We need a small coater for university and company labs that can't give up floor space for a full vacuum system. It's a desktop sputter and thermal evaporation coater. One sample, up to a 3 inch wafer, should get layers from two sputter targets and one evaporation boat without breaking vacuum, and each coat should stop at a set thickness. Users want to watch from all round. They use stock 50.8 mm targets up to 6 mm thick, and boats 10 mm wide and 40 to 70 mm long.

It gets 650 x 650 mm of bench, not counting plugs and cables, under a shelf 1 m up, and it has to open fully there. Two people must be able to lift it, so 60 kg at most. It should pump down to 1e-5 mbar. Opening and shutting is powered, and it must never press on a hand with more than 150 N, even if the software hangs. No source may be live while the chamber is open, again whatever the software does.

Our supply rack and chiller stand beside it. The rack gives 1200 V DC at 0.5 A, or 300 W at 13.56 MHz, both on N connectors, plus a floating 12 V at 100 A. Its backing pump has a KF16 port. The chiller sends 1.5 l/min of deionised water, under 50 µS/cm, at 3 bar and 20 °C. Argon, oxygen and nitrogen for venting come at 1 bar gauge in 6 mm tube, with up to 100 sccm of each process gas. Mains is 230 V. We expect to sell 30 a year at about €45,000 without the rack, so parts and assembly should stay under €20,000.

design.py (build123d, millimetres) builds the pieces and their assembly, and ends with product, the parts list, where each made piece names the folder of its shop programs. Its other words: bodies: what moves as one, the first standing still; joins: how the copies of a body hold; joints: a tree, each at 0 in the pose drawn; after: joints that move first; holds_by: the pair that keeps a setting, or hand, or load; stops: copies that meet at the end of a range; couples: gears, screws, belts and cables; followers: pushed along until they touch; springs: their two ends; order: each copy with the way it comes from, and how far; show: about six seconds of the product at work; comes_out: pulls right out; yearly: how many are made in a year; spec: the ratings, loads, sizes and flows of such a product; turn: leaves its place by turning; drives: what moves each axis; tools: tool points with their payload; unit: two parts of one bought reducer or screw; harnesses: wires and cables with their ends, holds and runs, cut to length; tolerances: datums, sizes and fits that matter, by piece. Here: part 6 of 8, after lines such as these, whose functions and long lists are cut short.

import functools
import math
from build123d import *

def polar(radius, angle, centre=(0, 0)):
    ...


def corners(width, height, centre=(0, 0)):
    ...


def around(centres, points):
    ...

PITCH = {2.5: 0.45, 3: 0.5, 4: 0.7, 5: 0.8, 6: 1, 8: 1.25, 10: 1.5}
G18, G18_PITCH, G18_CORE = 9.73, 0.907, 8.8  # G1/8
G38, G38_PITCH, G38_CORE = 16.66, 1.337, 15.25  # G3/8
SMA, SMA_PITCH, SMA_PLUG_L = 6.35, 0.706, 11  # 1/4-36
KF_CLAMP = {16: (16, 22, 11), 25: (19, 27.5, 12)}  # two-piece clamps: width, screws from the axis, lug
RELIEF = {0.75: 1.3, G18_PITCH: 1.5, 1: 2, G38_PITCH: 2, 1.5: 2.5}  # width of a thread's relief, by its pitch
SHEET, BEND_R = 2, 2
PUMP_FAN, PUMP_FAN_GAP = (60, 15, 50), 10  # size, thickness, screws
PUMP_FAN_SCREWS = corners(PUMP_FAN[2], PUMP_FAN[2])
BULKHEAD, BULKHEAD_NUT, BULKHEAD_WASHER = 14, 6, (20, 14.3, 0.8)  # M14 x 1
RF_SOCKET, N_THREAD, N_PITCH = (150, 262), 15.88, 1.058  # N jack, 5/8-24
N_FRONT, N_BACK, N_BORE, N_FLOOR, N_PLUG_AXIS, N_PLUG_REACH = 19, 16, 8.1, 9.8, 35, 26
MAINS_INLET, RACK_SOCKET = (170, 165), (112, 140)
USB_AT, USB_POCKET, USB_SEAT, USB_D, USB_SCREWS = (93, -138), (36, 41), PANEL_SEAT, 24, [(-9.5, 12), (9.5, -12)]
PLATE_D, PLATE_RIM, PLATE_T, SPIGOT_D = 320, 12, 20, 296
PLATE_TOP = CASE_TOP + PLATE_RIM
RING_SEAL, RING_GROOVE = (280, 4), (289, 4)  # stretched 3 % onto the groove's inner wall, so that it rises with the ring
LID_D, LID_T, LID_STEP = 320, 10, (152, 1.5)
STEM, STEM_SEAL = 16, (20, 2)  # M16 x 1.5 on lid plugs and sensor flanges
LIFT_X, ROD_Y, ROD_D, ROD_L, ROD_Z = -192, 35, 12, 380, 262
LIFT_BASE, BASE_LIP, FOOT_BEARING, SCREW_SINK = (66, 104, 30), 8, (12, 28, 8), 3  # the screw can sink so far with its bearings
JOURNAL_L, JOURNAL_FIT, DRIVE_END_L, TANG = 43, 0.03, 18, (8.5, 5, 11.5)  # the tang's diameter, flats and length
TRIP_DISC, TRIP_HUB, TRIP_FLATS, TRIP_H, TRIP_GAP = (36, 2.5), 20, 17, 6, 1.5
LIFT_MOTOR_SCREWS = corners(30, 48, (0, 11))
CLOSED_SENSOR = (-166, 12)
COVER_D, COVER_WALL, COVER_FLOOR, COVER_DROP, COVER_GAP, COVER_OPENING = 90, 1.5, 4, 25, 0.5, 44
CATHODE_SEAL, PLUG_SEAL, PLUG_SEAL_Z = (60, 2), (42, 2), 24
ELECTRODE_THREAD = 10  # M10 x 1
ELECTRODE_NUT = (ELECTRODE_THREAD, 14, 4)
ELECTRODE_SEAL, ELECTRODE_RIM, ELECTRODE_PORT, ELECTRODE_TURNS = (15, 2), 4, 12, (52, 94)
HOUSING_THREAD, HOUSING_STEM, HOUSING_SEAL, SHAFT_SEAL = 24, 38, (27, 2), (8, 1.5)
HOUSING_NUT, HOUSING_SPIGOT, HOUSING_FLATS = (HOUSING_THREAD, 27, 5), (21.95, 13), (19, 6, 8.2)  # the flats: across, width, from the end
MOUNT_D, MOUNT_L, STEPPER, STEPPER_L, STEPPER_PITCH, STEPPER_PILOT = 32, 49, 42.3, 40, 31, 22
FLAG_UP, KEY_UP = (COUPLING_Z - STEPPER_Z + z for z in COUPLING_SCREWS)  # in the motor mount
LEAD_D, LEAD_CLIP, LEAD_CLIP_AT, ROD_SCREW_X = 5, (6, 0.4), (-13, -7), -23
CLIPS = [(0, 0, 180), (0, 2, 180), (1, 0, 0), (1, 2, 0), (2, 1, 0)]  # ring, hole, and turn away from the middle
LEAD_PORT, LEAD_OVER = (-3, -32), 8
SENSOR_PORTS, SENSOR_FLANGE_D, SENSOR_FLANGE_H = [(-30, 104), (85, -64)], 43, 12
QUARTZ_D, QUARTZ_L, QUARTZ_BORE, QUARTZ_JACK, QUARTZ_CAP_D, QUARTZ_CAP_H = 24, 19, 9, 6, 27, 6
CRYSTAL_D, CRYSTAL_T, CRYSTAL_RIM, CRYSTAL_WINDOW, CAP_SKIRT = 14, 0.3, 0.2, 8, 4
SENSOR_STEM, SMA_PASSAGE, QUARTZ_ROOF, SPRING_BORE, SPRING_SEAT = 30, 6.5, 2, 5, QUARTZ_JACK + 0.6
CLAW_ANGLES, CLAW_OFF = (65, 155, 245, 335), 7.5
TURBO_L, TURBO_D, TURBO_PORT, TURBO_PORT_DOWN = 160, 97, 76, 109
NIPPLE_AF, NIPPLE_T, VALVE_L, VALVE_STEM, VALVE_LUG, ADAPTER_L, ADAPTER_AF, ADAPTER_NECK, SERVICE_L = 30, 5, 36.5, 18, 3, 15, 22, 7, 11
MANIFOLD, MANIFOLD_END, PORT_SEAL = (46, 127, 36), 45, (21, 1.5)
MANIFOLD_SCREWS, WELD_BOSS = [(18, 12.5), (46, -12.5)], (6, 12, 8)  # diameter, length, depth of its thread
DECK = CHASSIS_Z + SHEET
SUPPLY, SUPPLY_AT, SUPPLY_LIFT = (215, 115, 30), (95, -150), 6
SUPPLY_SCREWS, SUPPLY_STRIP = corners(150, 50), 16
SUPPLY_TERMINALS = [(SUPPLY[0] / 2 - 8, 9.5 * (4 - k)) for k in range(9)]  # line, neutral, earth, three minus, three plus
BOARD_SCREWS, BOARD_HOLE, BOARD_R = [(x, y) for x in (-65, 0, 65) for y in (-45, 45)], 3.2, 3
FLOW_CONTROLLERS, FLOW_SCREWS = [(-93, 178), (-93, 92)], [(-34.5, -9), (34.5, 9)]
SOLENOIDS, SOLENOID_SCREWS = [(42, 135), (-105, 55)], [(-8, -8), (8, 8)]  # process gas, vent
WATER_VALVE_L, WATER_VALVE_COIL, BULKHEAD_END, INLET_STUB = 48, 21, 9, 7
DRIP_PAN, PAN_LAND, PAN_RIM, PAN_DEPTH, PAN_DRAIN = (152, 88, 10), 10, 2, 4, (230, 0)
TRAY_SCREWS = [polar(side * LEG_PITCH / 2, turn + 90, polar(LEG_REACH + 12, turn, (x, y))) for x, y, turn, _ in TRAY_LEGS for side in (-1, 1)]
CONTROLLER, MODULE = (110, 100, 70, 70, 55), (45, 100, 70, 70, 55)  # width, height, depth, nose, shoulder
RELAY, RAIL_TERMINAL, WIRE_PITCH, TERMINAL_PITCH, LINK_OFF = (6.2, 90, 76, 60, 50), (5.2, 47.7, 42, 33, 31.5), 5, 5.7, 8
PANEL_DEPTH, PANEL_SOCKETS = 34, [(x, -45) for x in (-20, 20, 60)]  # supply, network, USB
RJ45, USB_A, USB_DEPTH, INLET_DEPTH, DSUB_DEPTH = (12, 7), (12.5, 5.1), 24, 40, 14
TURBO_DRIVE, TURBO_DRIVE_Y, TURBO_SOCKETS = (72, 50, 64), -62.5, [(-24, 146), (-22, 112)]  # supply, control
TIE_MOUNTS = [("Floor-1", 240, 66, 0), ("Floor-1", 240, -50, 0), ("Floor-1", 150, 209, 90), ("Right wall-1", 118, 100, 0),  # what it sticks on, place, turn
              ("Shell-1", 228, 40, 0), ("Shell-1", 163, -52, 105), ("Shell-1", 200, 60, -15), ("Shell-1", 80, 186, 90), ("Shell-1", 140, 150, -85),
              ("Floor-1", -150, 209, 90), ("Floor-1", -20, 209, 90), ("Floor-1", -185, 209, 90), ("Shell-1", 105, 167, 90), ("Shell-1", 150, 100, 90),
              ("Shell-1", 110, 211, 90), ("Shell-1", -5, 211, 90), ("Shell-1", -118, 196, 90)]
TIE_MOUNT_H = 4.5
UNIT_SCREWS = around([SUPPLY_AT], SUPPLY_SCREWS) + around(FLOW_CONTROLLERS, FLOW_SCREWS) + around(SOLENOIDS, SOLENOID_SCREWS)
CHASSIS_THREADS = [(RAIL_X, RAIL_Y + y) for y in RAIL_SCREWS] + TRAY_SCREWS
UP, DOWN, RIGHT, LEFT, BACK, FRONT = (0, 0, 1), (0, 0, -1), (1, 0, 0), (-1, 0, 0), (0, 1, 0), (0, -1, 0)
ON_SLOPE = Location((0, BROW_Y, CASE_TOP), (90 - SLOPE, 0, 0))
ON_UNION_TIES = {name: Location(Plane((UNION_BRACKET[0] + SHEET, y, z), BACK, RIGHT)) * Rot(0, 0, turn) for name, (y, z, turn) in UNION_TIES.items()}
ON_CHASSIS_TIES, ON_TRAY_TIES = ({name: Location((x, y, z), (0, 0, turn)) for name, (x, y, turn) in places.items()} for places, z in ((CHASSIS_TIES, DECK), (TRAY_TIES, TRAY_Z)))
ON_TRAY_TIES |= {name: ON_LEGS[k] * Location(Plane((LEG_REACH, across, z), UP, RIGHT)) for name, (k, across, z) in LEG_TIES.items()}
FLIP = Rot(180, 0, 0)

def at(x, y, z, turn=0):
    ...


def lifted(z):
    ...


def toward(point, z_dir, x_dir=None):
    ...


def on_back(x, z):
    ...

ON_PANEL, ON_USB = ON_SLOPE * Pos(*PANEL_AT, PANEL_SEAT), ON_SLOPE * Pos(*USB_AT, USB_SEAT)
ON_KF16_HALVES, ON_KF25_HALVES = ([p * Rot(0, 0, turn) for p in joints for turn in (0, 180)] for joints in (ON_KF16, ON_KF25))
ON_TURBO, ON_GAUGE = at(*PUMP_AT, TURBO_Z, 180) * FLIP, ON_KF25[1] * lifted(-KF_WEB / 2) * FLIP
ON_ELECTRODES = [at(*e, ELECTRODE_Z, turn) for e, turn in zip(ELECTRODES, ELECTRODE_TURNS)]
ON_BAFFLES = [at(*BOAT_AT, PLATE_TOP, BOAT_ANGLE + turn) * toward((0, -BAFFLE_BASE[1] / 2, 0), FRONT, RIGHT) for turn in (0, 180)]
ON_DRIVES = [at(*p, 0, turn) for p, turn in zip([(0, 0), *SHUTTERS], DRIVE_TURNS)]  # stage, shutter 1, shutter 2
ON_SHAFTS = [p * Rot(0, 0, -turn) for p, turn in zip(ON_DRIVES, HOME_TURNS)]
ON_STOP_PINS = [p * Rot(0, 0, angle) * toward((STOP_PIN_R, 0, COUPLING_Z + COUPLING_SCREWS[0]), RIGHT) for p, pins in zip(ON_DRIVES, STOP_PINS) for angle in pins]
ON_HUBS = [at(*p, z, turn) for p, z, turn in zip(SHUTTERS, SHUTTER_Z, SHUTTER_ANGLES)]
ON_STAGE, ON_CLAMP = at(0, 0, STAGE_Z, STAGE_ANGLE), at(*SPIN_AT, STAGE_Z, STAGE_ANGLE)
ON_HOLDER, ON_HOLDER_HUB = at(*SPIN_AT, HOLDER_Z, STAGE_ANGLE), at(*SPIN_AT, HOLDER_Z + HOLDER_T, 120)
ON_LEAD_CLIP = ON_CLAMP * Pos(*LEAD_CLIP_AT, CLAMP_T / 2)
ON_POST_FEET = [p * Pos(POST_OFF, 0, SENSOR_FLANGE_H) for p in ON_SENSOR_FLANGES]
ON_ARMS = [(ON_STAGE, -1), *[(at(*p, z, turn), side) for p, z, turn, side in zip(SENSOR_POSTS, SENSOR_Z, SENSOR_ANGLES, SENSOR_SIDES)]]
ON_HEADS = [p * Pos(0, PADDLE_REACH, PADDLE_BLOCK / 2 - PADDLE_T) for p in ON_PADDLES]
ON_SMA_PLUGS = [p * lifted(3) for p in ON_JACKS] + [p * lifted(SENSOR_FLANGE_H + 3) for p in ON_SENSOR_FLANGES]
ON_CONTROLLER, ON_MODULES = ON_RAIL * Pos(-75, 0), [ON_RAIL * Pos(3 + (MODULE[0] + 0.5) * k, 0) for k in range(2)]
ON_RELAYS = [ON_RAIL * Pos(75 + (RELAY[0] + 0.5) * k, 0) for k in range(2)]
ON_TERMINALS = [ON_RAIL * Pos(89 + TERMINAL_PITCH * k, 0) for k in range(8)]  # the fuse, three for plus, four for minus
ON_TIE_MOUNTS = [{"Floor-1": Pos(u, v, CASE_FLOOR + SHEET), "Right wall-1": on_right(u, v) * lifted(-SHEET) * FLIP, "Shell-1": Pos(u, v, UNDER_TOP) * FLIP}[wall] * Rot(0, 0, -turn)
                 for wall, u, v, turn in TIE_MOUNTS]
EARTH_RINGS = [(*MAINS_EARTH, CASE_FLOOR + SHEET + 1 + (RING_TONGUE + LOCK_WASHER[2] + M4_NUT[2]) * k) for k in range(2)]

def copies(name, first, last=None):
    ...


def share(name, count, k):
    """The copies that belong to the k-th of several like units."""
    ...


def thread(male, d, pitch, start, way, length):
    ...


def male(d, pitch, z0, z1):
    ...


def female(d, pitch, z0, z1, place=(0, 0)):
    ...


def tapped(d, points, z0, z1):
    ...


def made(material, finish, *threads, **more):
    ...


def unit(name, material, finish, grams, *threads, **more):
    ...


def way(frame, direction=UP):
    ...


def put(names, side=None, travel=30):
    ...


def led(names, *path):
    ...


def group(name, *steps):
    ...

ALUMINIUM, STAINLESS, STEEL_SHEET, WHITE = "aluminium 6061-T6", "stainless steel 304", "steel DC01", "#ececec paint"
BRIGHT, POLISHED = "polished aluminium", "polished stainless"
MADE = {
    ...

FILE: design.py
    "Motor mount": made(ALUMINIUM, "aluminium", thread(False, 8, 1, (MOUNT_D / 2, 0, FLAG_UP), LEFT, 5)),
    "Shutter hub": made(ALUMINIUM, BRIGHT),
    "Shutter blade": made(STAINLESS, "stainless"),
    "Cross block": made(ALUMINIUM, BRIGHT),
    "Cross rod": made(STAINLESS, POLISHED),
    "Stage rod": made(STAINLESS, POLISHED),
    "Sensor post": made(STAINLESS, POLISHED),
    "Motor clamp": made(ALUMINIUM, BRIGHT),
    "Holder hub": made(STAINLESS, POLISHED),
    "Sample holder": made(STAINLESS, POLISHED),
    "Sample clip": made("stainless spring steel 301", "stainless", flexible=True),
    "Sensor flange": made(STAINLESS, POLISHED, male(STEM, 1.5, -SENSOR_STEM, 2 - PLATE_T), female(SMA, SMA_PITCH, 0, SENSOR_FLANGE_H)),
    "Post foot": made(ALUMINIUM, BRIGHT),
    "Sensor paddle": made(ALUMINIUM, BRIGHT),
    "Sensor body": made(STAINLESS, POLISHED, male(QUARTZ_D, 0.75, -QUARTZ_L, CAP_SKIRT + 0.5 - QUARTZ_L), thread(False, SMA, SMA_PITCH, (0, QUARTZ_D / 2, -QUARTZ_JACK), FRONT, 7)),
    "Sensor insert": made("PTFE", "white plastic"),
    "Contact spring": made(STAINLESS, "stainless"),
    "Contact cup": made(STAINLESS, "gold"),
    "Sensor cap": made(STAINLESS, POLISHED, female(QUARTZ_D, 0.75, RELIEF[0.75], CAP_SKIRT)),
    "Lift base": made(ALUMINIUM, "aluminium", female(8, 1, 0, LIFT_BASE[2], (CLOSED_SENSOR[0] - LIFT_X, CLOSED_SENSOR[1]))),
    "Bearing sleeve": made("brass C360", "brass"),
    "Load spring": made("spring steel", "bright steel"),
    "Float spring": made("spring steel", "bright steel"),
    "Trip collar": made("brass C360", "brass", female(10, 1, 0, TRIP_H)),
    "Lift coupling": made("brass C360", "brass"),
    "Switch block": made(ALUMINIUM, "aluminium"),
    "Guide rod": made("hardened shaft steel", "chrome"),
    "Lift bracket": made("mild steel S235", "zinc steel"),
    "Head block": made(ALUMINIUM, "black paint"),
    "Lift ring": made(ALUMINIUM, BRIGHT),
    "Lift band": made(ALUMINIUM, BRIGHT),
    "Glass": made("borosilicate glass 3.3", "clear"),
    "Glass guard": made("polycarbonate (PC)", "clear"),
    "Gasket": made("rubber FKM", "black rubber"),
    "Lid": made(ALUMINIUM, BRIGHT),
    "Lid plug": made(ALUMINIUM, BRIGHT, male(STEM, 1.5, -20, 2 - LID_T)),
    "Chassis": made("galvanised steel DX51D", "zinc steel"),
    "Harness tray": made("aluminium 5052-H32", "aluminium"),
    "Drip pan": made(ALUMINIUM, "aluminium", female(G18, G18_PITCH, 0, DRIP_PAN[2] - PAN_DEPTH, PAN_DRAIN)),
    "Drive board": made("FR4", "green plastic"),
}

STANDARD = {  # threadlocker goes on the fan's and the ball nut's nuts, on the trip collar, and on the screws of rods, couplings, mounts, steppers and lift motor; none in the vacuum
    "ISO7380 M2.5x8": ["USB screw", "Insert screw"], "ISO7380 M3x8": ["Socket screw", "Board screw"], "ISO7380 M3x12": ["Pinch switch screw"], "ISO7380 M4x12": ["Supply screw"],
    "ISO7380 M4x6": ["Unit screw", "Rail screw", "Tray screw", "Switch screw"], "ISO7380 M4x8": ["Back screw", "Chassis screw"], "ISO7380 M4x10": ["Cover screw", "Pan screw"],
    "ISO4762 M3x5": ["Clip screw"], "ISO4762 M3x6": ["Holder screw"], "ISO4762 M3x8": ["Stepper screw", "Blade screw"],
    "ISO4762 M3x25": ["Band screw", "Lead clip screw"], "ISO4762 M4x8": ["Plate screw", "Plate earth screw", "Lift motor screw"],
    "ISO4762 M4x16": ["Bonding screw", "KF16 screw", "Pinch screw"], "ISO4762 M4x20": ["KF25 screw"],
    "ISO4762 M4x10": ["Union bracket screw"], "ISO4762 M4x30": ["Pump fan screw"], "ISO4762 M4x40": ["Manifold screw", "Switch block screw"], "ISO8734 3x8": ["Stop pin"],
    "ISO4762 M5x12": ["Bracket screw"], "ISO4762 M5x20": ["Ear screw", "Flange screw"], "ISO4762 M6x10": ["Electrode terminal"],
    "ISO4762 M6x16": ["Earth screw"], "ISO4762 M6x30": ["Head screw"], "ISO4762 M8x35": ["Claw screw"],
    "ISO10642 M3x6": ["Hatch screw"], "ISO10642 M3x30": ["Fan screw"], "ISO10642 M4x10": ["Boat screw"], "ISO10642 M4x12": ["Yoke screw"],
    "ISO4026 M3x3": ["Paddle set screw"], "ISO4026 M4x4": ["Sensor set screw"], "ISO4026 M4x5": ["Coupling screw"], "ISO4026 M4x6": ["Hub screw", "Spin motor screw", "Lift coupling screw"], "ISO4026 M4x8": ["Flag screw", "Clamp screw"],
    "ISO4026 M5x5": ["Post screw", "Tilt screw"], "ISO4026 M5x6": ["Mount screw"], "ISO4026 M6x10": ["Rod screw"], "TAPPING 2.9x9.5": ["Fascia screw"],
    "ISO7089 M5": ["Jaw washer"], "ISO7089 M10": ["Lug washer"],
    "ISO4032 M3": ["Fan nut", "Panel nut"], "ISO4032 M4": ["Bonding nut"], "ISO4032 M5": ["Flange nut"], "ISO4032 M6": ["Earth nut"], "ISO4032 M10": ["Lug nut"],
    "ISO4035 M8": ["Foot nut"], "ISO4035 M8x1": ["Sensor nut"], "ISO4035 M10": ["Terminal nut"], "ISO4035 M16x1.5": ["Stem nut"],
    "CLINCH M3": ["Hatch nut"], "CLINCH M4": ["Clinch nut", "Chassis nut"], "STANDOFF M3x10": ["Board standoff"], "STANDOFF M4x10": ["Floor standoff"], "DIN6799 7": ["Shaft clip"],
    "BEARING 688": ["Shaft bearing outer", "Shaft bearing inner"], "BEARING 6000": ["Head bearing outer", "Head bearing inner"],
    "BEARING 6001": ["Foot bearing outer", "Foot bearing inner"],
}
VENTED = {"Jaw screw": ("socket cap", 5, 16, 4.9), "Baffle base screw": ("socket cap", 4, 12, 2.2), "Paddle screw": ("socket cap", 2.5, 8, 0.6),  # head, thread, length, grams
          "Baffle screw": ("socket button", 3, 6, 0.5), "Post foot screw": ("socket countersunk", 3, 12, 0.8)}
NOT_STAINLESS = {**dict.fromkeys(("Head screw", "Earth screw", "USB screw"), {"finish": "blackened steel"}),
                 **dict.fromkeys(("Terminal nut", "Lug washer", "Lug nut"), made("brass", "brass")), "Jaw washer": made("copper", "copper")}
SEALS = {"Port seal": PORT_SEAL, "Cathode seal": CATHODE_SEAL, "Plug seal": PLUG_SEAL, "Electrode seal": ELECTRODE_SEAL,
         "Housing seal": HOUSING_SEAL, "Shaft seal": SHAFT_SEAL, "Stem seal": STEM_SEAL}

TOUCH_PANEL = "touch panel 7 inch, cut-out 180 x 133, 24 V 6 W"
FAN = "axial fan with brushless motor, 80 x 80 x 25, 24 V 2.4 W, 64 m3/h"
PUMP_COOLER = "axial fan with brushless motor, 60 x 60 x 15, 24 V 2 W, 32 m3/h"
LIMIT_SWITCH = "sealed subminiature limit switch with leads, changeover, trips at 0.8 mm, 24 V 2 A"
BALL_VALVE = "mini ball valve G3/8, female ends, lever handle"
TURBO = "turbomolecular pump ISO-K63, 90 l/s, backing KF16, with motor and drive, 24 V 110 W"
NEMA_17 = "stepper motor NEMA 17 with 6-pin socket, 42 x 40, D shaft 5, 0.42 N m"
SPIN_MOTOR = "vacuum gear motor 16 mm, 12 V 0.6 W, 12 rpm, 0.1 N m"
LIFT_MOTOR = "worm gear motor 24 V 200 rpm, 0.35 N m, 58 x 40, shaft 8 mm, with encoder"
FEEDTHROUGH = "electrical vacuum feedthrough G1/8, two pins in ceramic, 3 A"
BALL_SCREW = "ball screw and nut 16 x 5, thread 339 long"
COVER_JACK = "screw-in N jack 50 ohm, 1.5 kV, with 4 mm lamella plug"
POWER_ENTRY = "IEC C14 inlet with filter, two-pole switch and fuse T 3.15 A, screwed"
BOUGHT = {
    **{name: unit(f"vented {head} screw M{d} x {length}, A4", "stainless steel 316", "stainless", grams, male(d, PITCH[d], -length, 0)) for name, (head, d, length, grams) in VENTED.items()},
    "Weld nut": unit("weld nut DIN 929 M8", "mild steel S235", WHITE, 5, female(8, 1.25, 0, 6.5)),
    "Hole plug": unit("snap-in hole plug 28", "PA6", "grey plastic", 2),
    "Cathode socket": unit("N bulkhead jack 50 ohm, 1.5 kV, rear mount, for RG142", "brass", "chrome", 32, male(N_THREAD, N_PITCH, -SHEET, N_FRONT - 2)),
    "Socket nut": unit("panel nut 5/8-24", "brass", "chrome", 3, female(N_THREAD, N_PITCH, 0, 3)),
    "Cover jack": unit(COVER_JACK, "brass", "chrome", 28, male(N_THREAD, N_PITCH, -COVER_FLOOR - 1, N_FRONT - 2)),
    "Jack insulator": unit(COVER_JACK, "PTFE", "white plastic", 2.5),
    "Jack contact": unit(COVER_JACK, "brass", "gold", 5),
    "Cathode plug": unit("angled N crimp plug for RG142, 1.5 kV", "brass", "chrome", 55, female(N_THREAD, N_PITCH, 10, N_FRONT)),
    "Lead clip": unit("unlined P-clip 5 mm, band 6 wide, M3", STAINLESS, "stainless", 0.6),
    "Mains inlet": unit(POWER_ENTRY, "PA6 V0", "black plastic", 70),
    "Mains rocker": unit(POWER_ENTRY, "PA6 V0", "black plastic", 1),
    "Rack socket": unit("D-sub 25 bulkhead adapter, socket to plug", "PBT-GF30 V0", "nickel", 14),
    "Jack post": unit("D-sub screw lock 4-40, stud M3 x 8", "brass", "nickel", 1.2, male(3, 0.5, -8, 0)),
    "Touch panel": unit(TOUCH_PANEL, "PC-ABS V0", "#5a5a5a plastic", 600),
    "Touch screen": unit(TOUCH_PANEL, "glass", "#b4b8bc plastic", 53),
    "Panel clamp": unit("mounting clip for the touch panel, with screw", "steel", "zinc steel", 6),
    "USB socket": unit("USB-A panel socket, D size", "zinc", "black paint", 22),
    "Socket plate": unit("tapped fixing plate, D size", "steel", "zinc steel", 8, *tapped(2.5, USB_SCREWS, 0, 3)),
    "Fan frame": unit(FAN, "PBT-GF30", "black plastic", 44),
    "Fan rotor": unit(FAN, "PBT-GF30", "black plastic", 30),
    "Pump fan frame": unit(PUMP_COOLER, "PBT-GF30", "black plastic", 22),
    "Pump fan rotor": unit(PUMP_COOLER, "PBT-GF30", "black plastic", 12),
    **{name: unit(f"plain spacer 8 x 4.3 x {length}", "aluminium", "aluminium", length / 10) for name, length in (("Pump fan spacer", PUMP_FAN_GAP), ("Supply spacer", SUPPLY_LIFT))},
    "Gas bulkhead": unit("push-in bulkhead union, 6 mm tube, M14 x 1", "brass", "chrome", 24, male(BULKHEAD, 1, -SHEET, 8)),
    "Earthing union": unit("push-in bulkhead union, 6 mm tube, M14 x 1, all stainless, 16 bar", "stainless steel 316", "stainless", 23, male(BULKHEAD, 1, -SHEET, 8)),
    "Bulkhead washer": unit("toothed lock washer 14.3 x 20 x 0.8, teeth inside, A2", STAINLESS, "stainless", 0.8),
    "Water outlet": unit("bulkhead union with knurled nut, 6 x 4 tube, M14 x 1", "brass", "chrome", 34, male(BULKHEAD, 1, -9, 0)),
    "Water inlet": unit("bulkhead strainer with knurled nut, 6 x 4 tube, M14 x 1, stub G1/8", "brass", "chrome", 70, male(BULKHEAD, 1, -BULKHEAD_END, 0),
                        male(G18, G18_PITCH, -BULKHEAD_END - INLET_STUB, -BULKHEAD_END)),
    "Water valve": unit("solenoid valve 2/2 for water, normally shut, swivel nut G1/8 with seal, 6 mm tube end, 6 bar, 24 V 4 W", "PPS-GF40", "black plastic", 90, female(G18, G18_PITCH, 0, 8)),
    "Housing nut": unit("panel nut M24 x 1.5, 27 across flats", "brass", "chrome", 9, female(HOUSING_THREAD, 1.5, 0, HOUSING_NUT[2])),
    "Bulkhead nut": unit("panel nut M14 x 1", "brass", "chrome", 5, female(BULKHEAD, 1, 0, 4)),
    "Bonded seal": unit("bonded seal G 3/8, 17.28 x 23.8 x 2.03, nitrile, 400 bar", "steel", "zinc steel", 2.5),
    "Valve body": unit(BALL_VALVE, "brass", "chrome", 68, female(G38, G38_PITCH, 0, 10), female(G38, G38_PITCH, VALVE_L - 10, VALVE_L)),
    "Valve handle": unit(BALL_VALVE, "aluminium", "#1478c8 paint", 14),
    "KF25 blank": unit("blank flange KF25", ALUMINIUM, "black paint", 10),
    "KF25 ring": unit("centering ring KF25, stainless with FKM O-ring", STAINLESS, "stainless", 9),
    "KF16 ring": unit("centering ring KF16, stainless with FKM O-ring", STAINLESS, "stainless", 5),
    "Pump ring": unit("centering ring ISO63, stainless with FKM O-ring", STAINLESS, "stainless", 50),
    **{f"KF{size} clamp": unit(f"half of a two-piece KF{size} clamp", "PA6-GF30", "black plastic", size - 4, thread(False, 4, 0.7, (0.5, -screw, 0), RIGHT, lug - 0.5))
       for size, (_, screw, lug) in KF_CLAMP.items()},
    "Foreline hose": unit("corrugated vacuum hose KF16, 200 long", STAINLESS, "stainless", 90, flexible=True),  # its 0.15 wall is drawn thicker
    "Turbo pump": unit(TURBO, "aluminium with motor and electronics", "aluminium", 2250, *tapped(4, PUMP_FAN_SCREWS, TURBO_L - 7, TURBO_L)),
    "Turbo rotor": unit(TURBO, "aluminium", "aluminium", 360),
    "Claw": unit("ISO-K claw clamp single, 63-100, M8", "aluminium", "aluminium", 17),
    "Guard mesh": unit("rolled strip of woven stainless mesh 71 x 28, 0.8 aperture", STAINLESS, "grey steel", 5, flexible=True),
    "Gauge mesh": unit("rolled strip of woven stainless mesh 37 x 22, 0.4 aperture", STAINLESS, "grey steel", 2, flexible=True),
    "Vacuum gauge": unit("vacuum gauge KF25, wide range, cold cathode", STAINLESS, "grey paint", 604),
    "Gas fitting": unit("vacuum tube fitting G1/8, 6 mm tube, FKM seals", "stainless steel 316", "stainless", 14, male(G18, G18_PITCH, -6, 0)),
    "Water fitting": unit("push-in fitting G1/8 for 6 mm tube, all acetal, with sealing ring, 10 bar", "acetal (POM)", "grey plastic", 3, male(G18, G18_PITCH, -6, 0)),
    "Water elbow": unit("push-in fitting G1/8, 6 mm tube, swivel elbow, all stainless", "stainless steel 316", "stainless", 17, male(G18, G18_PITCH, -6, 0)),
    "Lead feedthrough": unit(FEEDTHROUGH, STAINLESS, "stainless", 8, male(G18, G18_PITCH, -8, 0)),
    "Feedthrough core": unit(FEEDTHROUGH, "alumina ceramic", "white plastic", 5),
    "Screw insulator": unit("insulating shoulder bush M4 x 14, ceramic", "alumina ceramic", "white plastic", 1.9),
    "Ring magnet": unit("ring magnet SmCo 45 x 34 x 10, nickel plated", "samarium cobalt", "nickel", 57),
    "Centre magnet": unit("disc magnet SmCo 15 x 10, nickel plated", "samarium cobalt", "nickel", 15),
    "Target": unit("sputter target 50.8 x 3.18, titanium", "titanium grade 2", "grey steel", 29),
    "Thermal paste": unit("silver-filled thermal paste for high vacuum, 3 W/mK, film 0.1", "silver in PFPE grease", "grey plastic", 0.6),
    "Electrode nut": unit("thin nut M10 x 1, 14 across flats, A2", STAINLESS, "stainless", 3, female(ELECTRODE_THREAD, 1, 0, ELECTRODE_NUT[2])),
    "Key pin": unit("ceramic dowel pin 3 x 10, zirconia", "zirconia ceramic", "white plastic", 0.4),
    "Conical washer": unit("conical washer DIN 6796 M5, A4", "stainless steel 316", "stainless", 0.7),
    "Boat": unit("evaporation boat 48 x 10 x 0.1, tungsten, 100 A", "tungsten", "grey steel", 1.1),
    "Stepper": unit(NEMA_17, "laminated steel", "black paint", 276, *tapped(3, corners(STEPPER_PITCH, STEPPER_PITCH), -4.5, 0)),
    "Stepper shaft": unit(NEMA_17, "stainless steel 303", "ground steel", 8),
    "Home sensor": unit("inductive sensor M8 x 30, flush, 24 V PNP", STAINLESS, "stainless", 10, male(8, 1, 0, 30)),
    "Closed sensor": unit("inductive sensor M8 x 50, flush, all metals, 24 V PNP", STAINLESS, "stainless", 15, male(8, 1, 0, 50)),
    "Spin motor": unit(SPIN_MOTOR, STAINLESS, "stainless", 28),
    "Spin motor shaft": unit(SPIN_MOTOR, STAINLESS, "ground steel", 1),
    "SMA feedthrough": unit("hermetic SMA feedthrough, jack to jack, with FKM seal", "brass", "gold", 10, male(SMA, SMA_PITCH, -9, 0), male(SMA, SMA_PITCH, 2, 7)),
    "SMA jack": unit("SMA screw-in jack with long pin", "brass", "gold", 3, male(SMA, SMA_PITCH, -6, 0), male(SMA, SMA_PITCH, 2, 7)),
    "SMA plug": unit("SMA crimp plug for RG178", "brass", "gold", 3, female(SMA, SMA_PITCH, 0, 4)),
    "Crystal": unit("monitor crystal 6 MHz, 14 mm, gold electrodes", "quartz glass", "gold", 0.1),
    "Ball screw": unit(BALL_SCREW, "bearing steel", "bright steel", 500, male(10, 1, TANG[2] - JOURNAL_L - DRIVE_END_L, -JOURNAL_L)),
    "Ball nut": unit(BALL_SCREW, "bearing steel", "bright steel", 200),
    "Pinch switch": unit(LIMIT_SWITCH, "PBT-GF30", "black plastic", 2),
    "Pinch plunger": unit(LIMIT_SWITCH, "acetal (POM)", "white plastic", 0.02),
    "Lift motor": unit(LIFT_MOTOR, "zinc alloy", "zinc steel", 400, *tapped(4, LIFT_MOTOR_SCREWS, -6, 0)),
    "Lift motor shaft": unit(LIFT_MOTOR, "steel", "steel", 19),
    "Ring seal": unit("O-ring {} x {}, FKM 75 Shore A".format(*RING_SEAL), "rubber FKM", "black rubber", 21),  # drawn stretched, and 0.5 into the groove's wall that it presses on
    "Guide bush": unit("linear ball bush 12 x 21 x 30, standard, 410 N", "bearing steel", "ground steel", 32),
    "Power supply": unit("enclosed power supply 24 V 200 W, 8.8 A, 215 x 115 x 30", "aluminium", "aluminium", 660, *tapped(4, SUPPLY_SCREWS, 0, 5)),
    "Flow controller": unit("mass flow controller 100 sccm, 6 mm tube ends, 24 V 4 W", "stainless steel 316", "grey paint", 736, *tapped(4, FLOW_SCREWS, 0, 5)),
    "Solenoid valve": unit("solenoid valve 2/2, normally shut, 1/4 inch, 6 mm tube ends, FKM, 24 V 5 W", STAINLESS, "black plastic", 210, *tapped(4, SOLENOID_SCREWS, 0, 5)),
    "Gas valves": unit("block of two solenoid valves 2/2, normally shut, common outlet, 6 mm tube ends, FKM, 24 V 5 W each", STAINLESS, "black plastic", 480, *tapped(4, SOLENOID_SCREWS, 0, 5)),
    "Flow switch": unit("water flow switch 0.5 l/min, two contacts, with NTC 10k, 6 mm tube ends, 24 V", "PPS-GF40", "black plastic", 70, *tapped(4, SOLENOID_SCREWS, 0, 5)),
    "Vacuum switch": unit("vacuum switch G1/8 with leads, closes under 200 mbar absolute, 24 V 1 A", "stainless steel 316", "stainless", 60, male(G18, G18_PITCH, -6, 0)),
    "DIN rail": unit("DIN rail 35 x 7.5, 278 long", "steel", "zinc steel", 98),
    "Rail end stop": unit("snap-on end stop for a 35 mm rail, 5 wide", "PA6-GF30 V0", "grey plastic", 5),
    "Controller": unit("PLC CPU with Ethernet and isolated RS-485 ports, 14 in, 10 out, 2 analogue in, with plug-in board for 1 analogue out, 110 wide, 24 V", "PC V0", "light grey plastic", 455),
    "Analogue module": unit("PLC analogue module, 4 in, 2 out, 45 wide, 24 V", "PC V0", "light grey plastic", 220),
    "Relay": unit("snap-on relay module 6.2 wide, 24 V 6 A", "PA6-GF30 V0", "light grey plastic", 29),
    "Rail terminal": unit("snap-on feed-through terminal 2.5 mm2 24 A", "PA6-GF30 V0", "light grey plastic", 7),
    "Fuse terminal": unit("snap-on fuse terminal 2.5 mm2, with blade fuse 2 A", "PA6-GF30 V0", "black plastic", 12),
    **{name: unit(f"tubular cable lug 35 mm2, M{stud}", "tinned copper", "zinc steel", 15) for name, stud in (("Terminal lug", 10), ("Electrode lug", 6))},
    "Terminal link": unit("plug-in bridge for four terminals, 24 A", "insulated copper", "red plastic", 3),
    "Tie mount": unit("self-adhesive cable tie mount 19 x 19", "PA6", "white plastic", 0.8),
    "Lock washer": unit("toothed lock washer DIN 6798 A 4.3", "spring steel", "zinc steel", 0.1),
    "Earth washer": unit("toothed lock washer DIN 6798 A 6.4", "spring steel", "zinc steel", 0.3),
    "Earth tab": unit("flat tab 6.3 x 0.8 with M4 eye, angled", "brass", "zinc steel", 0.9),
    "Weld boss": unit("tapped weld stud M4, 6 x 12", "mild steel S235", "copper", 1.9, female(4, 0.7, WELD_BOSS[1] - WELD_BOSS[2], WELD_BOSS[1])),
    "Earth stud": unit("flanged weld stud M4 x 12", "mild steel S235", "copper", 1.7, male(4, 0.7, 1, 13)),
}

OUT_OF_SLOPE, INTO_SLOPE = way(ON_SLOPE), way(ON_SLOPE, DOWN)
HOUSINGS, SHAFTS = ["Stage housing-1", *copies("Shutter housing", 2)], ["Stage post-1", *copies("Shutter shaft", 2)]

CHASSIS_FASTENERS = copies("Board standoff", len(BOARD_SCREWS)) + copies("Chassis nut", len(CHASSIS_THREADS))
RAIL_UNITS = ["Controller-1", *copies("Analogue module", 2), *copies("Relay", 2), "Fuse terminal-1", *copies("Rail terminal", 7)]


def shaft_body(k):
    return [SHAFTS[k - 1], *share("Shaft bearing inner", 2, k), *[f"{name}-{k}" for name in ("Shaft clip", "Shaft coupling", "Coupling screw", "Flag screw", "Stepper shaft")]]


def blade_body(k):
    return [f"Shutter hub-{k}", f"Hub screw-{k}", f"Shutter blade-{k}", *share("Blade screw", 2, k)]


def bearing(name, k):
    return [f"{name} bearing outer-{k}", f"{name} bearing inner-{k}"]


def feedthrough_steps(k):
    frame, shaft = ON_DRIVES[k - 1], ON_SHAFTS[k - 1]
    return [
        group(f"feedthrough {k}", put(HOUSINGS[k - 1]), put(f"Shaft seal-{2 * k}", DOWN), put(f"Shaft seal-{2 * k - 1}", DOWN),
              put(bearing("Shaft", 2 * k - 1), DOWN), put(bearing("Shaft", 2 * k), UP), put(SHAFTS[k - 1], UP, 100),
              put(f"Shaft clip-{k}", way(frame, LEFT)), put(f"Shaft coupling-{k}", DOWN), put(f"Coupling screw-{k}", way(shaft, LEFT)), put(f"Flag screw-{k}", way(shaft, RIGHT))),
        put(f"Housing seal-{k}", UP), put(f"@feedthrough {k}", UP, 80), put(f"Housing nut-{k}", DOWN, 50),
    ]


def stepper_steps(k):
    """With the shaft at home, the flag screw is tightened through the sensor's hole before the sensor goes in."""
    frame = ON_DRIVES[k - 1]
    stops = [put(f"Stop pin-{n}", way(ON_STOP_PINS[n - 1]), 15) for n in (2 * k - 1, 2 * k)]
    return [
        group(f"stepper {k}", put(f"Motor mount-{k}"), *stops, put([f"Stepper-{k}", f"Stepper shaft-{k}"], DOWN), put(share("Stepper screw", 4, k), UP, 60)),
        put(f"@stepper {k}", DOWN, 130), put(f"Mount screw-{k}", way(frame, RIGHT), 10),
        put(f"Home sensor-{k}", way(frame, RIGHT), 15), put(f"Sensor nut-{k}", way(frame, RIGHT), 35),
    ]


def cathode_steps(k):
    return [
        group(f"magnets {k}", put(f"Water plug-{k}"), put(f"Plug seal-{k}", UP, 40), put(f"Yoke-{k}", UP), put(f"Yoke screw-{k}", UP),
              put([f"Centre magnet-{k}", f"Ring magnet-{k}"], UP), put(share("Water fitting", 2, k), DOWN)),
        group(f"cathode {k}", put(f"Cathode body-{k}"), put(f"@magnets {k}", DOWN, 70), put(f"Cathode seal-{2 * k - 1}", UP, 70),
              put(f"Cathode insulator-{k}", UP, 70), put(share("Screw insulator", 4, k), DOWN, 40)),
        put(f"Anode ring-{k}", UP), put(f"Cathode seal-{2 * k}", DOWN), put(f"@cathode {k}", DOWN, 150), put(share("Cathode stud", 4, k), DOWN, 110),
        group(f"cover {k}", put(f"Cathode cover-{k}"), put(f"Hose bush-{k}", UP, 45), put([f"Cover jack-{k}", f"Jack insulator-{k}", f"Jack contact-{k}"], DOWN, 45)),
        put(f"@cover {k}", DOWN, 150), put(share("Cover screw", 4, k), DOWN), put(f"Cathode plug-{k}", DOWN),
        group(f"target {k}", put(f"Target-{k}"), put(f"Target keeper-{k}", DOWN)), put(f"Thermal paste-{k}", UP), put(f"@target {k}", UP),
        put(f"Shield lock ring-{k}", UP), put(f"Anode shield-{k}", UP),
    ]


def electrode_steps(k):
    frame, sleeve = ON_ELECTRODES[k - 1], ("Earthing sleeve-1", "Electrode sleeve-1")[k - 1]
    return [
        group(f"electrode {k}", put(f"Electrode-{k}"), put(f"Water elbow-{2 * k - 1}", way(frame, LEFT)), put(f"Water elbow-{2 * k}", way(frame, RIGHT)),
              put(f"Electrode seal-{2 * k - 1}", UP, 60), put(sleeve, UP, 60), put(share("Key pin", 2, k), UP, 60)),
        put(f"Electrode seal-{2 * k}", DOWN), put(f"@electrode {k}", DOWN, 150), put(f"Electrode collar-{k}", UP), put(f"Electrode nut-{k}", UP),
        put(f"Jaw washer-{k}", UP), put(f"Boat jaw-{k}", UP), put(f"Conical washer-{k}", UP), put(f"Jaw screw-{k}", UP),
    ]


def sensor_steps(k):
    head, (arm, side), foot = ON_HEADS[k - 1], ON_ARMS[k], ON_POST_FEET[k - 1]
    under = way(head, DOWN)
    return [
        group(f"sensor post {k}", put(f"Sensor flange-{k}"), put(f"SMA feedthrough-{k}", UP, 60), put(f"Post foot-{k}", UP),
              put(share("Post foot screw", 2, k), UP), put(f"Sensor post-{k}", UP), put(f"Sensor set screw-{k}", way(foot, RIGHT)),
              put(f"SMA plug-{k + 2}", UP)),
        put(f"Stem seal-{k}", UP), put(f"@sensor post {k}", UP, 60), put(f"Stem nut-{k}", DOWN, 100),
        group(f"sensor {k}", put(f"Sensor body-{k}"), put(f"Sensor insert-{k}", under), put(f"SMA jack-{k}", way(head, BACK)),
              put(f"Insert screw-{k}", way(head, LEFT)), *[put(f"{name}-{k}", under) for name in ("Contact spring", "Contact cup", "Crystal", "Sensor cap")],
              put(f"SMA plug-{k}", way(head, BACK)),
              put(f"Sensor paddle-{k}", way(head)), put(share("Paddle screw", 2, k), way(head)), put(f"Cross rod-{k}", way(arm, RIGHT), 110),
              put(f"Paddle set screw-{k}", under), put(f"Cross block-{k + 1}", way(arm, (side, 0, 0)), 60), put(f"Tilt screw-{k + 1}", UP)),
        put(f"@sensor {k}", UP, 60), put(f"Post screw-{k + 1}", way(arm, LEFT), 8),
    ]


def clamp_steps(size, k, travel=30, *way_out):
    halves = {16: ON_KF16_HALVES, 25: ON_KF25_HALVES}[size]
    return [led(f"KF{size} {name}-{n}", way(halves[n - 1], (travel, 0, 0)), *way_out) for name in ("clamp", "screw") for n in (2 * k - 1, 2 * k)]


ORDER = [
    # the welded case
    put("Floor-1"), put(copies("Floor standoff", 6), DOWN, 15), put([*copies("Weld nut", 4), "Earth stud-1"], UP),
    *[step for k, (wall, inside, outside) in enumerate((("Left wall-1", RIGHT, LEFT), ("Right wall-1", LEFT, RIGHT)), 1) for step in (
        group(f"wall {k}", put(wall), put(f"Hatch frame-{k}", inside), put(share("Hatch nut", 5, k), inside), put(share("Clinch nut", 3, k), FRONT)),
        put(f"@wall {k}", outside, 40))],
    put(copies("Weld boss", 2), RIGHT), put("Shell-1", OUT_OF_SLOPE, 700), put("Earth stud-3", DOWN),
    *[step for k in range(1, 5) for step in (group(f"foot {k}", put(f"Foot-{k}"), put(f"Foot pad-{k}", DOWN), put(f"Foot nut-{k}", UP)), put(f"@foot {k}", DOWN))],
    *[step for k in (1, 2) for step in (group(f"terminal {k}", put(f"Terminal insulator-{k}"), put(f"Terminal bolt-{k}", UP, 50)), put(f"@terminal {k}", UP, 50))],
    put(["Hole plug-1", "Earth screw-1", "Bonding screw-1"], UP),
    put(["Earth washer-1", "Lock washer-1", "Lock washer-4", *copies("Terminal washer", 2)], DOWN),
    put(["Earth nut-1", "Bonding nut-1", "Bonding nut-4", *copies("Terminal nut", 2)], DOWN), put("Lock washer-5", DOWN), put("Bonding nut-5", DOWN),
    # the fascia
    group("fascia", put("Fascia-1"), put(copies("Fascia batten", 3), INTO_SLOPE, 60), put(["Touch panel-1", "Touch screen-1"], OUT_OF_SLOPE, 60),
          put(copies("Panel clamp", 2), way(ON_SLOPE, FRONT), 5), put(copies("Panel clamp", 3, 4), way(ON_SLOPE, BACK), 5),
          put("USB socket-1", OUT_OF_SLOPE, 50), put("Socket plate-1", INTO_SLOPE), put(copies("USB screw", 2), OUT_OF_SLOPE)),
    put("@fascia", OUT_OF_SLOPE, 80), put(copies("Fascia screw", 6), INTO_SLOPE),
    # the base plate is fitted out on the bench
    group("base plate", put("Base plate-1"), *[step for k in (1, 2, 3) for step in feedthrough_steps(k)],
          put("Pump ring-1", DOWN), put(["Turbo pump-1", "Turbo rotor-1"], DOWN),
          *[led(f"Claw-{k}", (0, 0, -3), (*polar(150, angle), 0)) for k, angle in enumerate(CLAW_ANGLES, 1)],
          *[led(f"Claw screw-{k}", (0, 0, -36), (*polar(150, angle), 0)) for k, angle in enumerate(CLAW_ANGLES, 1)],
          *cathode_steps(1), *cathode_steps(2),
          group("baffles", put("Baffle base-1"), *[put(names, way(p)) for k, p in enumerate(ON_BAFFLES, 1) for names in (f"Baffle-{k}", share("Baffle screw", 2, k))]),
          put("@baffles", UP, 50), put(copies("Baffle base screw", 2), UP, 50), *electrode_steps(1), *electrode_steps(2),
          *[step for k in (1, 2, 3) for step in stepper_steps(k)],
          put(["Gas nozzle-1", "Vent cap-1", "Lead feedthrough-1", "Feedthrough core-1"], UP, 40), put(copies("Gas fitting", 2), DOWN, 100),
          put("Housing seal-4", DOWN), put("Gauge stub-1", DOWN, 130), put("Gauge nut-1", UP), put("Plate earth screw-1", DOWN),
          group("gauge cup", put("Gauge cup-1"), put("Gauge mesh-1", DOWN, 40)), put("@gauge cup", UP),
          put("KF25 ring-2", DOWN, 130), put("Vacuum gauge-1", DOWN, 130), *clamp_steps(25, 2),
          group("pump guard", put("Pump guard-1"), put("Guard mesh-1", DOWN, 40)), put("@pump guard", UP),
          *[step for k, p in enumerate(ON_HUBS, 1) for step in (
              group(f"shutter {k}", put(f"Shutter hub-{k}"), put(f"Shutter blade-{k}", UP), put(share("Blade screw", 2, k), UP)),
              put(f"@shutter {k}", UP, 70), put(f"Hub screw-{k}", way(p, FRONT)))],
          *sensor_steps(1), *sensor_steps(2),
          put(copies("Pump fan spacer", 4), DOWN), put(["Pump fan frame-1", "Pump fan rotor-1"], DOWN), put(copies("Pump fan screw", 4), DOWN, 40)),
    led("@base plate", (0, 0, 103), (22, 30, 0), (0, 0, 110)), led(copies("Plate screw", 6), (0, 0, -190), (0, 400, 0)),
    group("unions", put("Union bracket-1"), put(copies("Earthing union", 2), RIGHT), put(copies("Bulkhead washer", 3, 4), LEFT), put(copies("Bulkhead nut", 6, 7), LEFT)),
    led("@unions", (0, 0, -10), (0, 150, 0)), led(copies("Union bracket screw", 2), (0, 0, -12), (25, 0, 0), (0, 150, 0)),
    # the lift
    group("foot bearings", put("Bearing sleeve-1"), put(bearing("Foot", 1), DOWN), put(bearing("Foot", 2), UP)),
    group("lift base", put("Lift base-1"), put("Load spring-1", UP), put("@foot bearings", UP, 40)),  # greased; a bolt through the bearings holds the spring down until the ear screws are in
    led("@lift base", (0, 0, -45), (0, -20, 0), (-120, 0, 0)), put(copies("Ear screw", 4), UP), put(copies("Guide rod", 2), UP, 50),
    led("Rod screw-1", (0, -30, 0), (0, 0, -60), (-120, 0, 0)), put("Rod screw-2", BACK), put("Closed sensor-1", DOWN, 50), put("Sensor nut-4", DOWN),
    group("carriage", put("Lift ring-1"), put("Ring seal-1", DOWN), put(["Ball screw-1", "Ball nut-1"], DOWN, 350),
          put(copies("Flange screw", 4), DOWN), put(copies("Flange nut", 4), UP), put("Lift band-1", UP, 40), put(copies("Guide bush", 2), UP, 40),
          put(copies("Band screw", 10), UP), put(copies("Pinch screw", 2), FRONT), put(copies("Pinch screw", 3, 4), BACK)),
    put("@carriage", UP, 420), put("Float spring-1", DOWN, 40), put("Trip collar-1", DOWN),
    group("pinch switches", put("Switch block-1"), *[put([f"Pinch switch-{k}", f"Pinch plunger-{k}"], RIGHT) for k in (1, 2)], put(copies("Pinch switch screw", 4), RIGHT)),
    led("@pinch switches", (-10, 0, 0), (0, 0, -45), (-120, 0, 0)), put(copies("Switch block screw", 2), DOWN, 45),
    group("head", put("Head block-1"), put(bearing("Head", 1), DOWN)), put("@head", UP), put(copies("Head screw", 2), LEFT, 40),
    group("lift motor", put("Lift bracket-1"), put(["Lift motor-1", "Lift motor shaft-1"], DOWN), put(copies("Lift motor screw", 4), UP),
          put("Lift coupling-1", UP), put("Lift coupling screw-1", RIGHT)),
    led("@lift motor", (0, 0, -35), (0, -70, 0), (-120, 0, 0)), led(copies("Bracket screw", 2), (-14, 0, 0), (0, 0, -40), (-60, 0, 0)),
    # the foreline and the left wall
    group("manifold", put("Manifold-1"), put("Bonded seal-2", FRONT), put("KF16 adapter-2", FRONT), put("Vacuum switch-1", BACK)),
    led("@manifold", (40, 0, 0), (0, 210, 0)), put(copies("Manifold screw", 2), RIGHT, 45), put("KF16 ring-2", FRONT), put("KF16 ring-1", LEFT, 150),
    led("Foreline hose-1", (-3, -3, 0), (0, -7, 5), (-150, 0, 0)),
    *clamp_steps(16, 1, 33, (0, -70, 0), (-150, 0, 0)), *clamp_steps(16, 2, 33, (70, 0, 0), (0, 220, 0)),
    put(copies("Port seal", 2), LEFT), put(["Valve nipple-1", "KF25 adapter-1"], LEFT), put("KF25 ring-1", LEFT), put("KF25 blank-1", LEFT), *clamp_steps(25, 1, 21),
    put("Bonded seal-3", LEFT), put(["Valve body-1", "Valve handle-1"], LEFT), put("Bonded seal-1", LEFT), put("KF16 adapter-1", LEFT),
    led(copies("Gas bulkhead", 3), (50, 0, 0), (0, 170, 0)), put([*copies("Bulkhead nut", 3), "Water outlet-1", "Water inlet-1"], LEFT),
    put(copies("Bulkhead washer", 2), RIGHT), put(copies("Bulkhead nut", 4, 5), RIGHT), put("Water valve-1", RIGHT),
    led(["Fan frame-1", "Fan rotor-1"], (19, 0, 0), (0, 15, 0), (30, 0, 0), (0, 150, 0)), put(copies("Fan screw", 4), LEFT, 40), put(copies("Fan nut", 4), RIGHT, 8),
    # the boat's cables and the controls
    led(copies("Tie mount", 3), (-60, 0, 40), (0, 320, 0)), led(copies("Tie mount", 4, 5), (-35, 0, -45), (0, 330, 0)),
    led([*copies("Tie mount", 6, 9), *copies("Tie mount", 13, len(TIE_MOUNTS))], (0, 0, -45), (0, 330, 0)), led(copies("Tie mount", 10, 12), (0, 0, 20), (0, 60, 0)),
    *[led(copies(name, 2), (0, 0, -30), (0, 200, 0)) for name in ("Terminal lug", "Lug washer", "Lug nut")],
    led(copies("Electrode lug", 2), (0, 0, -1), (260, 0, 0)), led(copies("Electrode terminal", 2), (0, 0, -24), (260, 0, 0)),
    led(copies("Cathode socket", 2), (-22, 0, 0), (0, 0, -40), (-40, 0, 0), (0, 120, 0)), put(copies("Socket nut", 2), RIGHT),
    group("chassis", put("Chassis-1"), put(CHASSIS_FASTENERS, DOWN), put(copies("Supply spacer", 4), UP),
          put(["Power supply-1", *copies("Flow controller", 2), "Gas valves-1", "Solenoid valve-1", "DIN rail-1", "Drive board-1"], UP),
          put([*copies("Supply screw", 4), *copies("Unit screw", len(UNIT_SCREWS) - 4)], DOWN), put([*copies("Rail screw", 3), *copies("Board screw", len(BOARD_SCREWS))], UP),
          put(RAIL_UNITS, UP), put([*copies("Rail end stop", 2), *copies("Terminal link", 2)], UP),
          group("tray", put("Harness tray-1"), put("Flow switch-1", UP), put(copies("Switch screw", 2), DOWN)), put("@tray", UP, 130), put(copies("Tray screw", len(TRAY_SCREWS)), UP)),
    led("@chassis", (0, 0, 4), (0, 470, 0)), put(copies("Chassis screw", 6), UP, 15),
    *[led(name, (0, 0, 100), (-60, 0, 0), (0, 100, 0)) for k in (2, 3) for name in (f"Lock washer-{k}", f"Bonding nut-{k}")],
    group("drip pan", put("Drip pan-1"), put("Water fitting-5", DOWN)), put("@drip pan", RIGHT, 175), put(copies("Pan screw", 2), UP, 15),
    group("back panel", put("Back panel-1"), put("Earth stud-2", FRONT), put(["Mains inlet-1", "Mains rocker-1", "Rack socket-1"], BACK, 50),
          put([*copies("Socket screw", 2), *copies("Jack post", 2)], BACK), put([*copies("Panel nut", 4), "Earth tab-1"], FRONT), put("Lock washer-6", FRONT), put("Bonding nut-6", FRONT)),
    put("@back panel", BACK, 60), put(copies("Back screw", 6), BACK),
    put("Left hatch-1", LEFT), put(copies("Hatch screw", 5), LEFT), put("Right hatch-1", RIGHT), put(copies("Hatch screw", 6, 10), RIGHT),
    # the boat, the stage and the chamber
    put("Boat-1", UP), put(copies("Boat clamp", 2), UP), put(copies("Boat screw", 2), UP),
    group("holder", put("Sample holder-1"), put("Holder hub-1", UP), put(copies("Sample clip", len(CLIPS)), DOWN), put(copies("Clip screw", len(CLIPS)), DOWN)),
    group("stage", put("Motor clamp-1"), put(["Spin motor-1", "Spin motor shaft-1"], UP, 50), put("Spin motor screw-1", way(ON_STAGE, RIGHT)),
          put("Lead clip-1", UP), put("Lead clip screw-1", UP), put("Stage rod-1", way(ON_STAGE, LEFT)), put("Clamp screw-1", way(ON_STAGE, FRONT)),
          put("Cross block-1", way(ON_STAGE, LEFT), 80), put("Tilt screw-1", UP),
          put("@holder", DOWN), put("Holder screw-1", way(ON_HOLDER_HUB, LEFT))),
    put("@stage", UP, 70), put("Post screw-1", way(ON_STAGE, LEFT)),
    group("glass", put("Glass-1"), put("Gasket-1", DOWN), put("Gasket-2", UP)), put("@glass", UP, 340), put("Glass guard-1", UP, 280),
    group("lid", put("Lid-1"), put(copies("Stem seal", 3, 4), UP), put(copies("Lid plug", 2), UP), put(copies("Stem nut", 3, 4), DOWN)), put("@lid", UP, 90),
]


# ---------------------------------------------------------------- wiring but for the leads in the chamber
STEPPERS, COILS, CRYSTALS = ("select", "shutter1", "shutter2"), ("vent", "fan", "gas"), ("crystal1", "crystal2")
POSITION_SENSORS, PINCHES = ("home1", "home2", "home3", "closed"), ("closing", "opening")
BOARD_PORTS = {  # the drive board's connectors from J1 on, with the nets of their pins
    "supply": ("+24V", "GND"), "permit": ("+24V_FUSED", "+24V_LIFT"), "link": ("LINK_A", "LINK_B", "GND"),
    "lift": ("LIFT_A", "LIFT_B", "+5V", "GND", "ENCODER_A", "ENCODER_B"), "spin": ("SPIN_A", "SPIN_B"),
    **{name: [f"{name.upper()}_{end}" for end in ("A1", "A2", "B1", "B2")] for name in STEPPERS},
    **{name: ("+24V_COILS", name.upper()) for name in COILS},
    **{name: ("+24V_SENSORS", name.upper(), "GND") for name in POSITION_SENSORS},
    **{name: (name.upper(), "GND") for name in CRYSTALS},
    "closing": ("LIFT_DRIVE", "LIFT_A", "CLOSING_BRAKE"), "opening": ("LIFT_RETURN", "LIFT_B", "OPENING_BRAKE"),  # a pinch switch's closed, common and open contact
}
CORE_COLOURS, CABLE_COLOURS = ("red", "black", "orange", "violet", "grey", "white"), ("brown", "white", "green", "yellow")
IN_THE_CASE = {"after": "Chassis screw-1"}


def port_ref(name):
    return f"J{list(BOARD_PORTS).index(name) + 1}"


def board_ends(*names):
    return {f"{name} port": {"board": "Drive board-1", "ref": port_ref(name), "keyed": "marked sleeves"} for name in names}


def end_at(frame, height=0):
    return {"at": [round(v, 2) for v in (frame * lifted(height)).position], "out": way(frame)}


def end(copy, by, frame, height=0, **more):
    """The way out is the frame's z, and the pins follow its x."""
    return {"on": copy, "by": by, **end_at(frame, height), "row": way(frame, RIGHT), **more}


def lug(copy, d, point, angle, stud=DOWN):
    return {"on": copy, "by": f"ring M{d}", "at": list(point), "out": [*polar(1, angle), 0], "row": stud}


def supply_end(*screws):
    pins = {str(k): [x, y, DECK + SUPPLY_LIFT + SUPPLY_STRIP] for k, (x, y) in enumerate(around([SUPPLY_AT], [SUPPLY_TERMINALS[n - 1] for n in screws]), 1)}
    return {"on": "Power supply-1", "by": "fork M4", "at": [sum(v) / len(v) for v in zip(*pins.values())], "out": RIGHT, "row": UP, "pins": pins}


def rail_end(copy, frame, sizes, side, along=0, turn=0, pitch=WIRE_PITCH):
    """A row of ferrules in the shoulder that faces the machine's middle (1) or its right wall (-1)."""
    _, height, _, nose, shoulder = sizes
    return end(copy, "ferrule", frame * at(along, side * (height + nose) / 4, shoulder, turn), pitch=pitch)


def module_end(k, side, along):
    return rail_end(f"Analogue module-{k}", ON_MODULES[k - 1], MODULE, side, along)


def relay_end(k, side):
    return rail_end(f"Relay-{k}", ON_RELAYS[k - 1], RELAY, side, turn=90)


def terminal_end(side):
    return rail_end("Rail terminal-3", ON_TERMINALS[3], RAIL_TERMINAL, side, TERMINAL_PITCH / 2, pitch=TERMINAL_PITCH)


def panel_end(k, plug):
    return end("Touch panel-1", plug, ON_PANEL * Pos(*PANEL_SOCKETS[k]) * FLIP, PANEL_DEPTH)


def turbo_end(k, plug, **more):
    x, z = TURBO_SOCKETS[k]
    return end("Turbo pump-1", plug, ON_TURBO * toward((x, TURBO_DRIVE_Y - TURBO_DRIVE[1] / 2, z), FRONT, UP), 2, **more)


def coil_end(copy, frame, x, side, reach):
    return end(copy, "lead", frame * toward((x, 0, 44), side, UP), reach, pitch=4)


def ties(*names, clear=5):
    """Cable ties through the slots of the chassis, the tray and the union bracket; a bundle with a negative clearance hangs under the sheet."""
    sheets = {"Chassis-1": ON_CHASSIS_TIES, "Harness tray-1": ON_TRAY_TIES, "Union bracket-1": ON_UNION_TIES}
    places = {name: (copy, frame) for copy, frames in sheets.items() for name, frame in frames.items()}
    return {name: {"tie": copy, "at": end_at(frame, clear - SHEET * (clear < 0))["at"], "along": way(frame, RIGHT)} for name in names for copy, frame in [places[name]]}


def mounts(*numbers, clear=4):
    return {f"mount {k}": {"tie": f"Tie mount-{k}", "at": end_at(ON_TIE_MOUNTS[k - 1], TIE_MOUNT_H + clear)["at"], "along": way(ON_TIE_MOUNTS[k - 1], BACK)} for k in numbers}


def covered(cover, *runs):
    return [{"via": via, "cover": cover} for via in runs]


def wires(nets, start, finish, size, amps, colours=CORE_COLOURS, first=(1, 1)):
    """Pin for pin between two ends, from the first pin of each."""
    return [[net, f"{start}.{first[0] + k}", f"{finish}.{first[1] + k}", f"{size} {colour}", amps] for k, (net, colour) in enumerate(zip(nets, colours))]


def board_wires(name, amps, pins=range(1, 7)):
    return [[net, f"{name} port.{k}", f"{name}.{pin}", f"AWG24 {colour}", amps] for k, (net, pin, colour) in enumerate(zip(BOARD_PORTS[name], pins, CORE_COLOURS), 1)]


def single_run(name, start, finish, *via, clear=3.5, **content):
    holds = content.get("holds") or ties(*(step for step in via if isinstance(step, str)), clear=clear)
    return {"name": name, **IN_THE_CASE, "ends": {"a": start, "b": finish}, "holds": holds, "runs": [["a", *via, "b"]], **content}


def ready_made(name, kind, d, amps, start, finish, *via, **more):
    return single_run(name, start, finish, *via, cables=[{"kind": kind, "d": d, "from": "a", "to": "b", "amps": amps}], **more)


def instrument_cable(name, pins, start, finish, *via, **more):
    """From an instrument's plug, whose pins are given by net, to a row of terminals."""
    cores = [[net, str(pin), str(k), colour, 0.2] for k, ((net, pin), colour) in enumerate(zip(pins.items(), CABLE_COLOURS), 1)]
    return single_run(name, start, finish, *via, cables=[{"kind": f"{len(pins)}x0.14 screened cable", "from": "a", "to": "b", "cores": cores}], **more)


def sensor_lead(k, length, *points):
    """From a crystal head to the feedthrough at the foot of its post."""
    return {"name": f"Sensor {k} lead", "after": f"Post screw-{k + 1}",
            "ends": {"head": {"on": f"SMA jack-{k}", "drawn": f"SMA plug-{k}", "by": "SMA", **end_at(ON_SMA_PLUGS[k - 1], SMA_PLUG_L)},
                     "foot": {"on": f"SMA feedthrough-{k}", "drawn": f"SMA plug-{k + 2}", "by": "SMA", **end_at(ON_SMA_PLUGS[k + 1], SMA_PLUG_L)}},
            "runs": [["head", length, *points, "foot"]],
            "cables": [{"kind": "grey PTFE coax", "d": 1.6, "colour": "grey", "from": "head", "to": "foot", "amps": 0.01}]}


SENSOR_LEADS = [
    sensor_lead(1, 74, [-14, 134, 374], [-18, 118, 358], [-29, 105, 343]),
    sensor_lead(2, 216, [50, -23, 442], [66, -22, 453], [84, -42, 456], [102, -73, 437], [100, -89, 418], [93, -90, 400], [87, -75, 380], [85, -65, 355]),
]

STAGE_LEAD = {  # the ceramic beads on it are drawn as one sleeve
    "name": "Stage lead", "after": "Post screw-1",
    "ends": {"plate": end("Feedthrough core-1", "lead", Pos(*LEAD_PORT, PLATE_TOP), LEAD_OVER, pitch=3),
             "motor": end("Spin motor-1", "lead", ON_CLAMP * toward((-3, 0, 10.5), (-0.8, 0, 0.3), BACK), pitch=3)},
    "holds": {"clip": {"by": "Lead clip-1", "at": end_at(ON_LEAD_CLIP * Pos(0, -LEAD_CLIP_AT[1]), LEAD_D / 2 + LEAD_CLIP[1])["at"], "along": way(ON_STAGE, RIGHT)}},
    "runs": [*covered("white conduit 3", ["plate", 268, [0, -17, 340], [-13, -6, 367], [12, 9, 394], [34, 2, 420], [32, -12, 452], [25, 0, 476], [23, 24, 486], "clip"]),
             ["clip", 11, "motor"]],
    "wires": wires(BOARD_PORTS["spin"], "plate", "motor", "AWG24 PTFE", 0.1, ("white", "grey")),
}

MAINS = {  # the inlet's earth has the stud's first nut to itself
    "name": "Mains", **IN_THE_CASE,
    "ends": {"inlet": end("Mains inlet-1", "spade 6.3", on_back(*MAINS_INLET) * FLIP, INLET_DEPTH, pitch=9), "mains": supply_end(1, 2, 3),
             "earth in": lug("Earth stud-1", 4, EARTH_RINGS[0], 255, UP), "earth out": lug("Earth stud-1", 4, EARTH_RINGS[1], 270, UP)},
    "holds": mounts(1, 2, 4, clear=5),
    "runs": [*covered("sleeve", ["inlet", 240, [172, 125, 172], [205, 88, 182], [238, 108, 160], "mount 4"], ["mount 4", 94, "mount 1"], ["mount 1", 116.2, "mount 2"], ["mount 2", 100, [242, -95, 48], "mains"]),
             ["earth in", 88, [234, 124, 48], "mount 4"], ["earth out", 83.5, "mount 1"]],
    "cables": [{"kind": "2x0.75 mains cable", "from": "inlet", "to": "mains", "cores": [["L", "1", "1", "brown", 1.2], ["N", "2", "2", "blue", 1.2]]}],
    "wires": [["PE", "inlet.3", "earth in.1", "0.75 mm2 green-yellow"], ["PE", "earth out.1", "mains.3", "0.75 mm2 green-yellow"]],
}
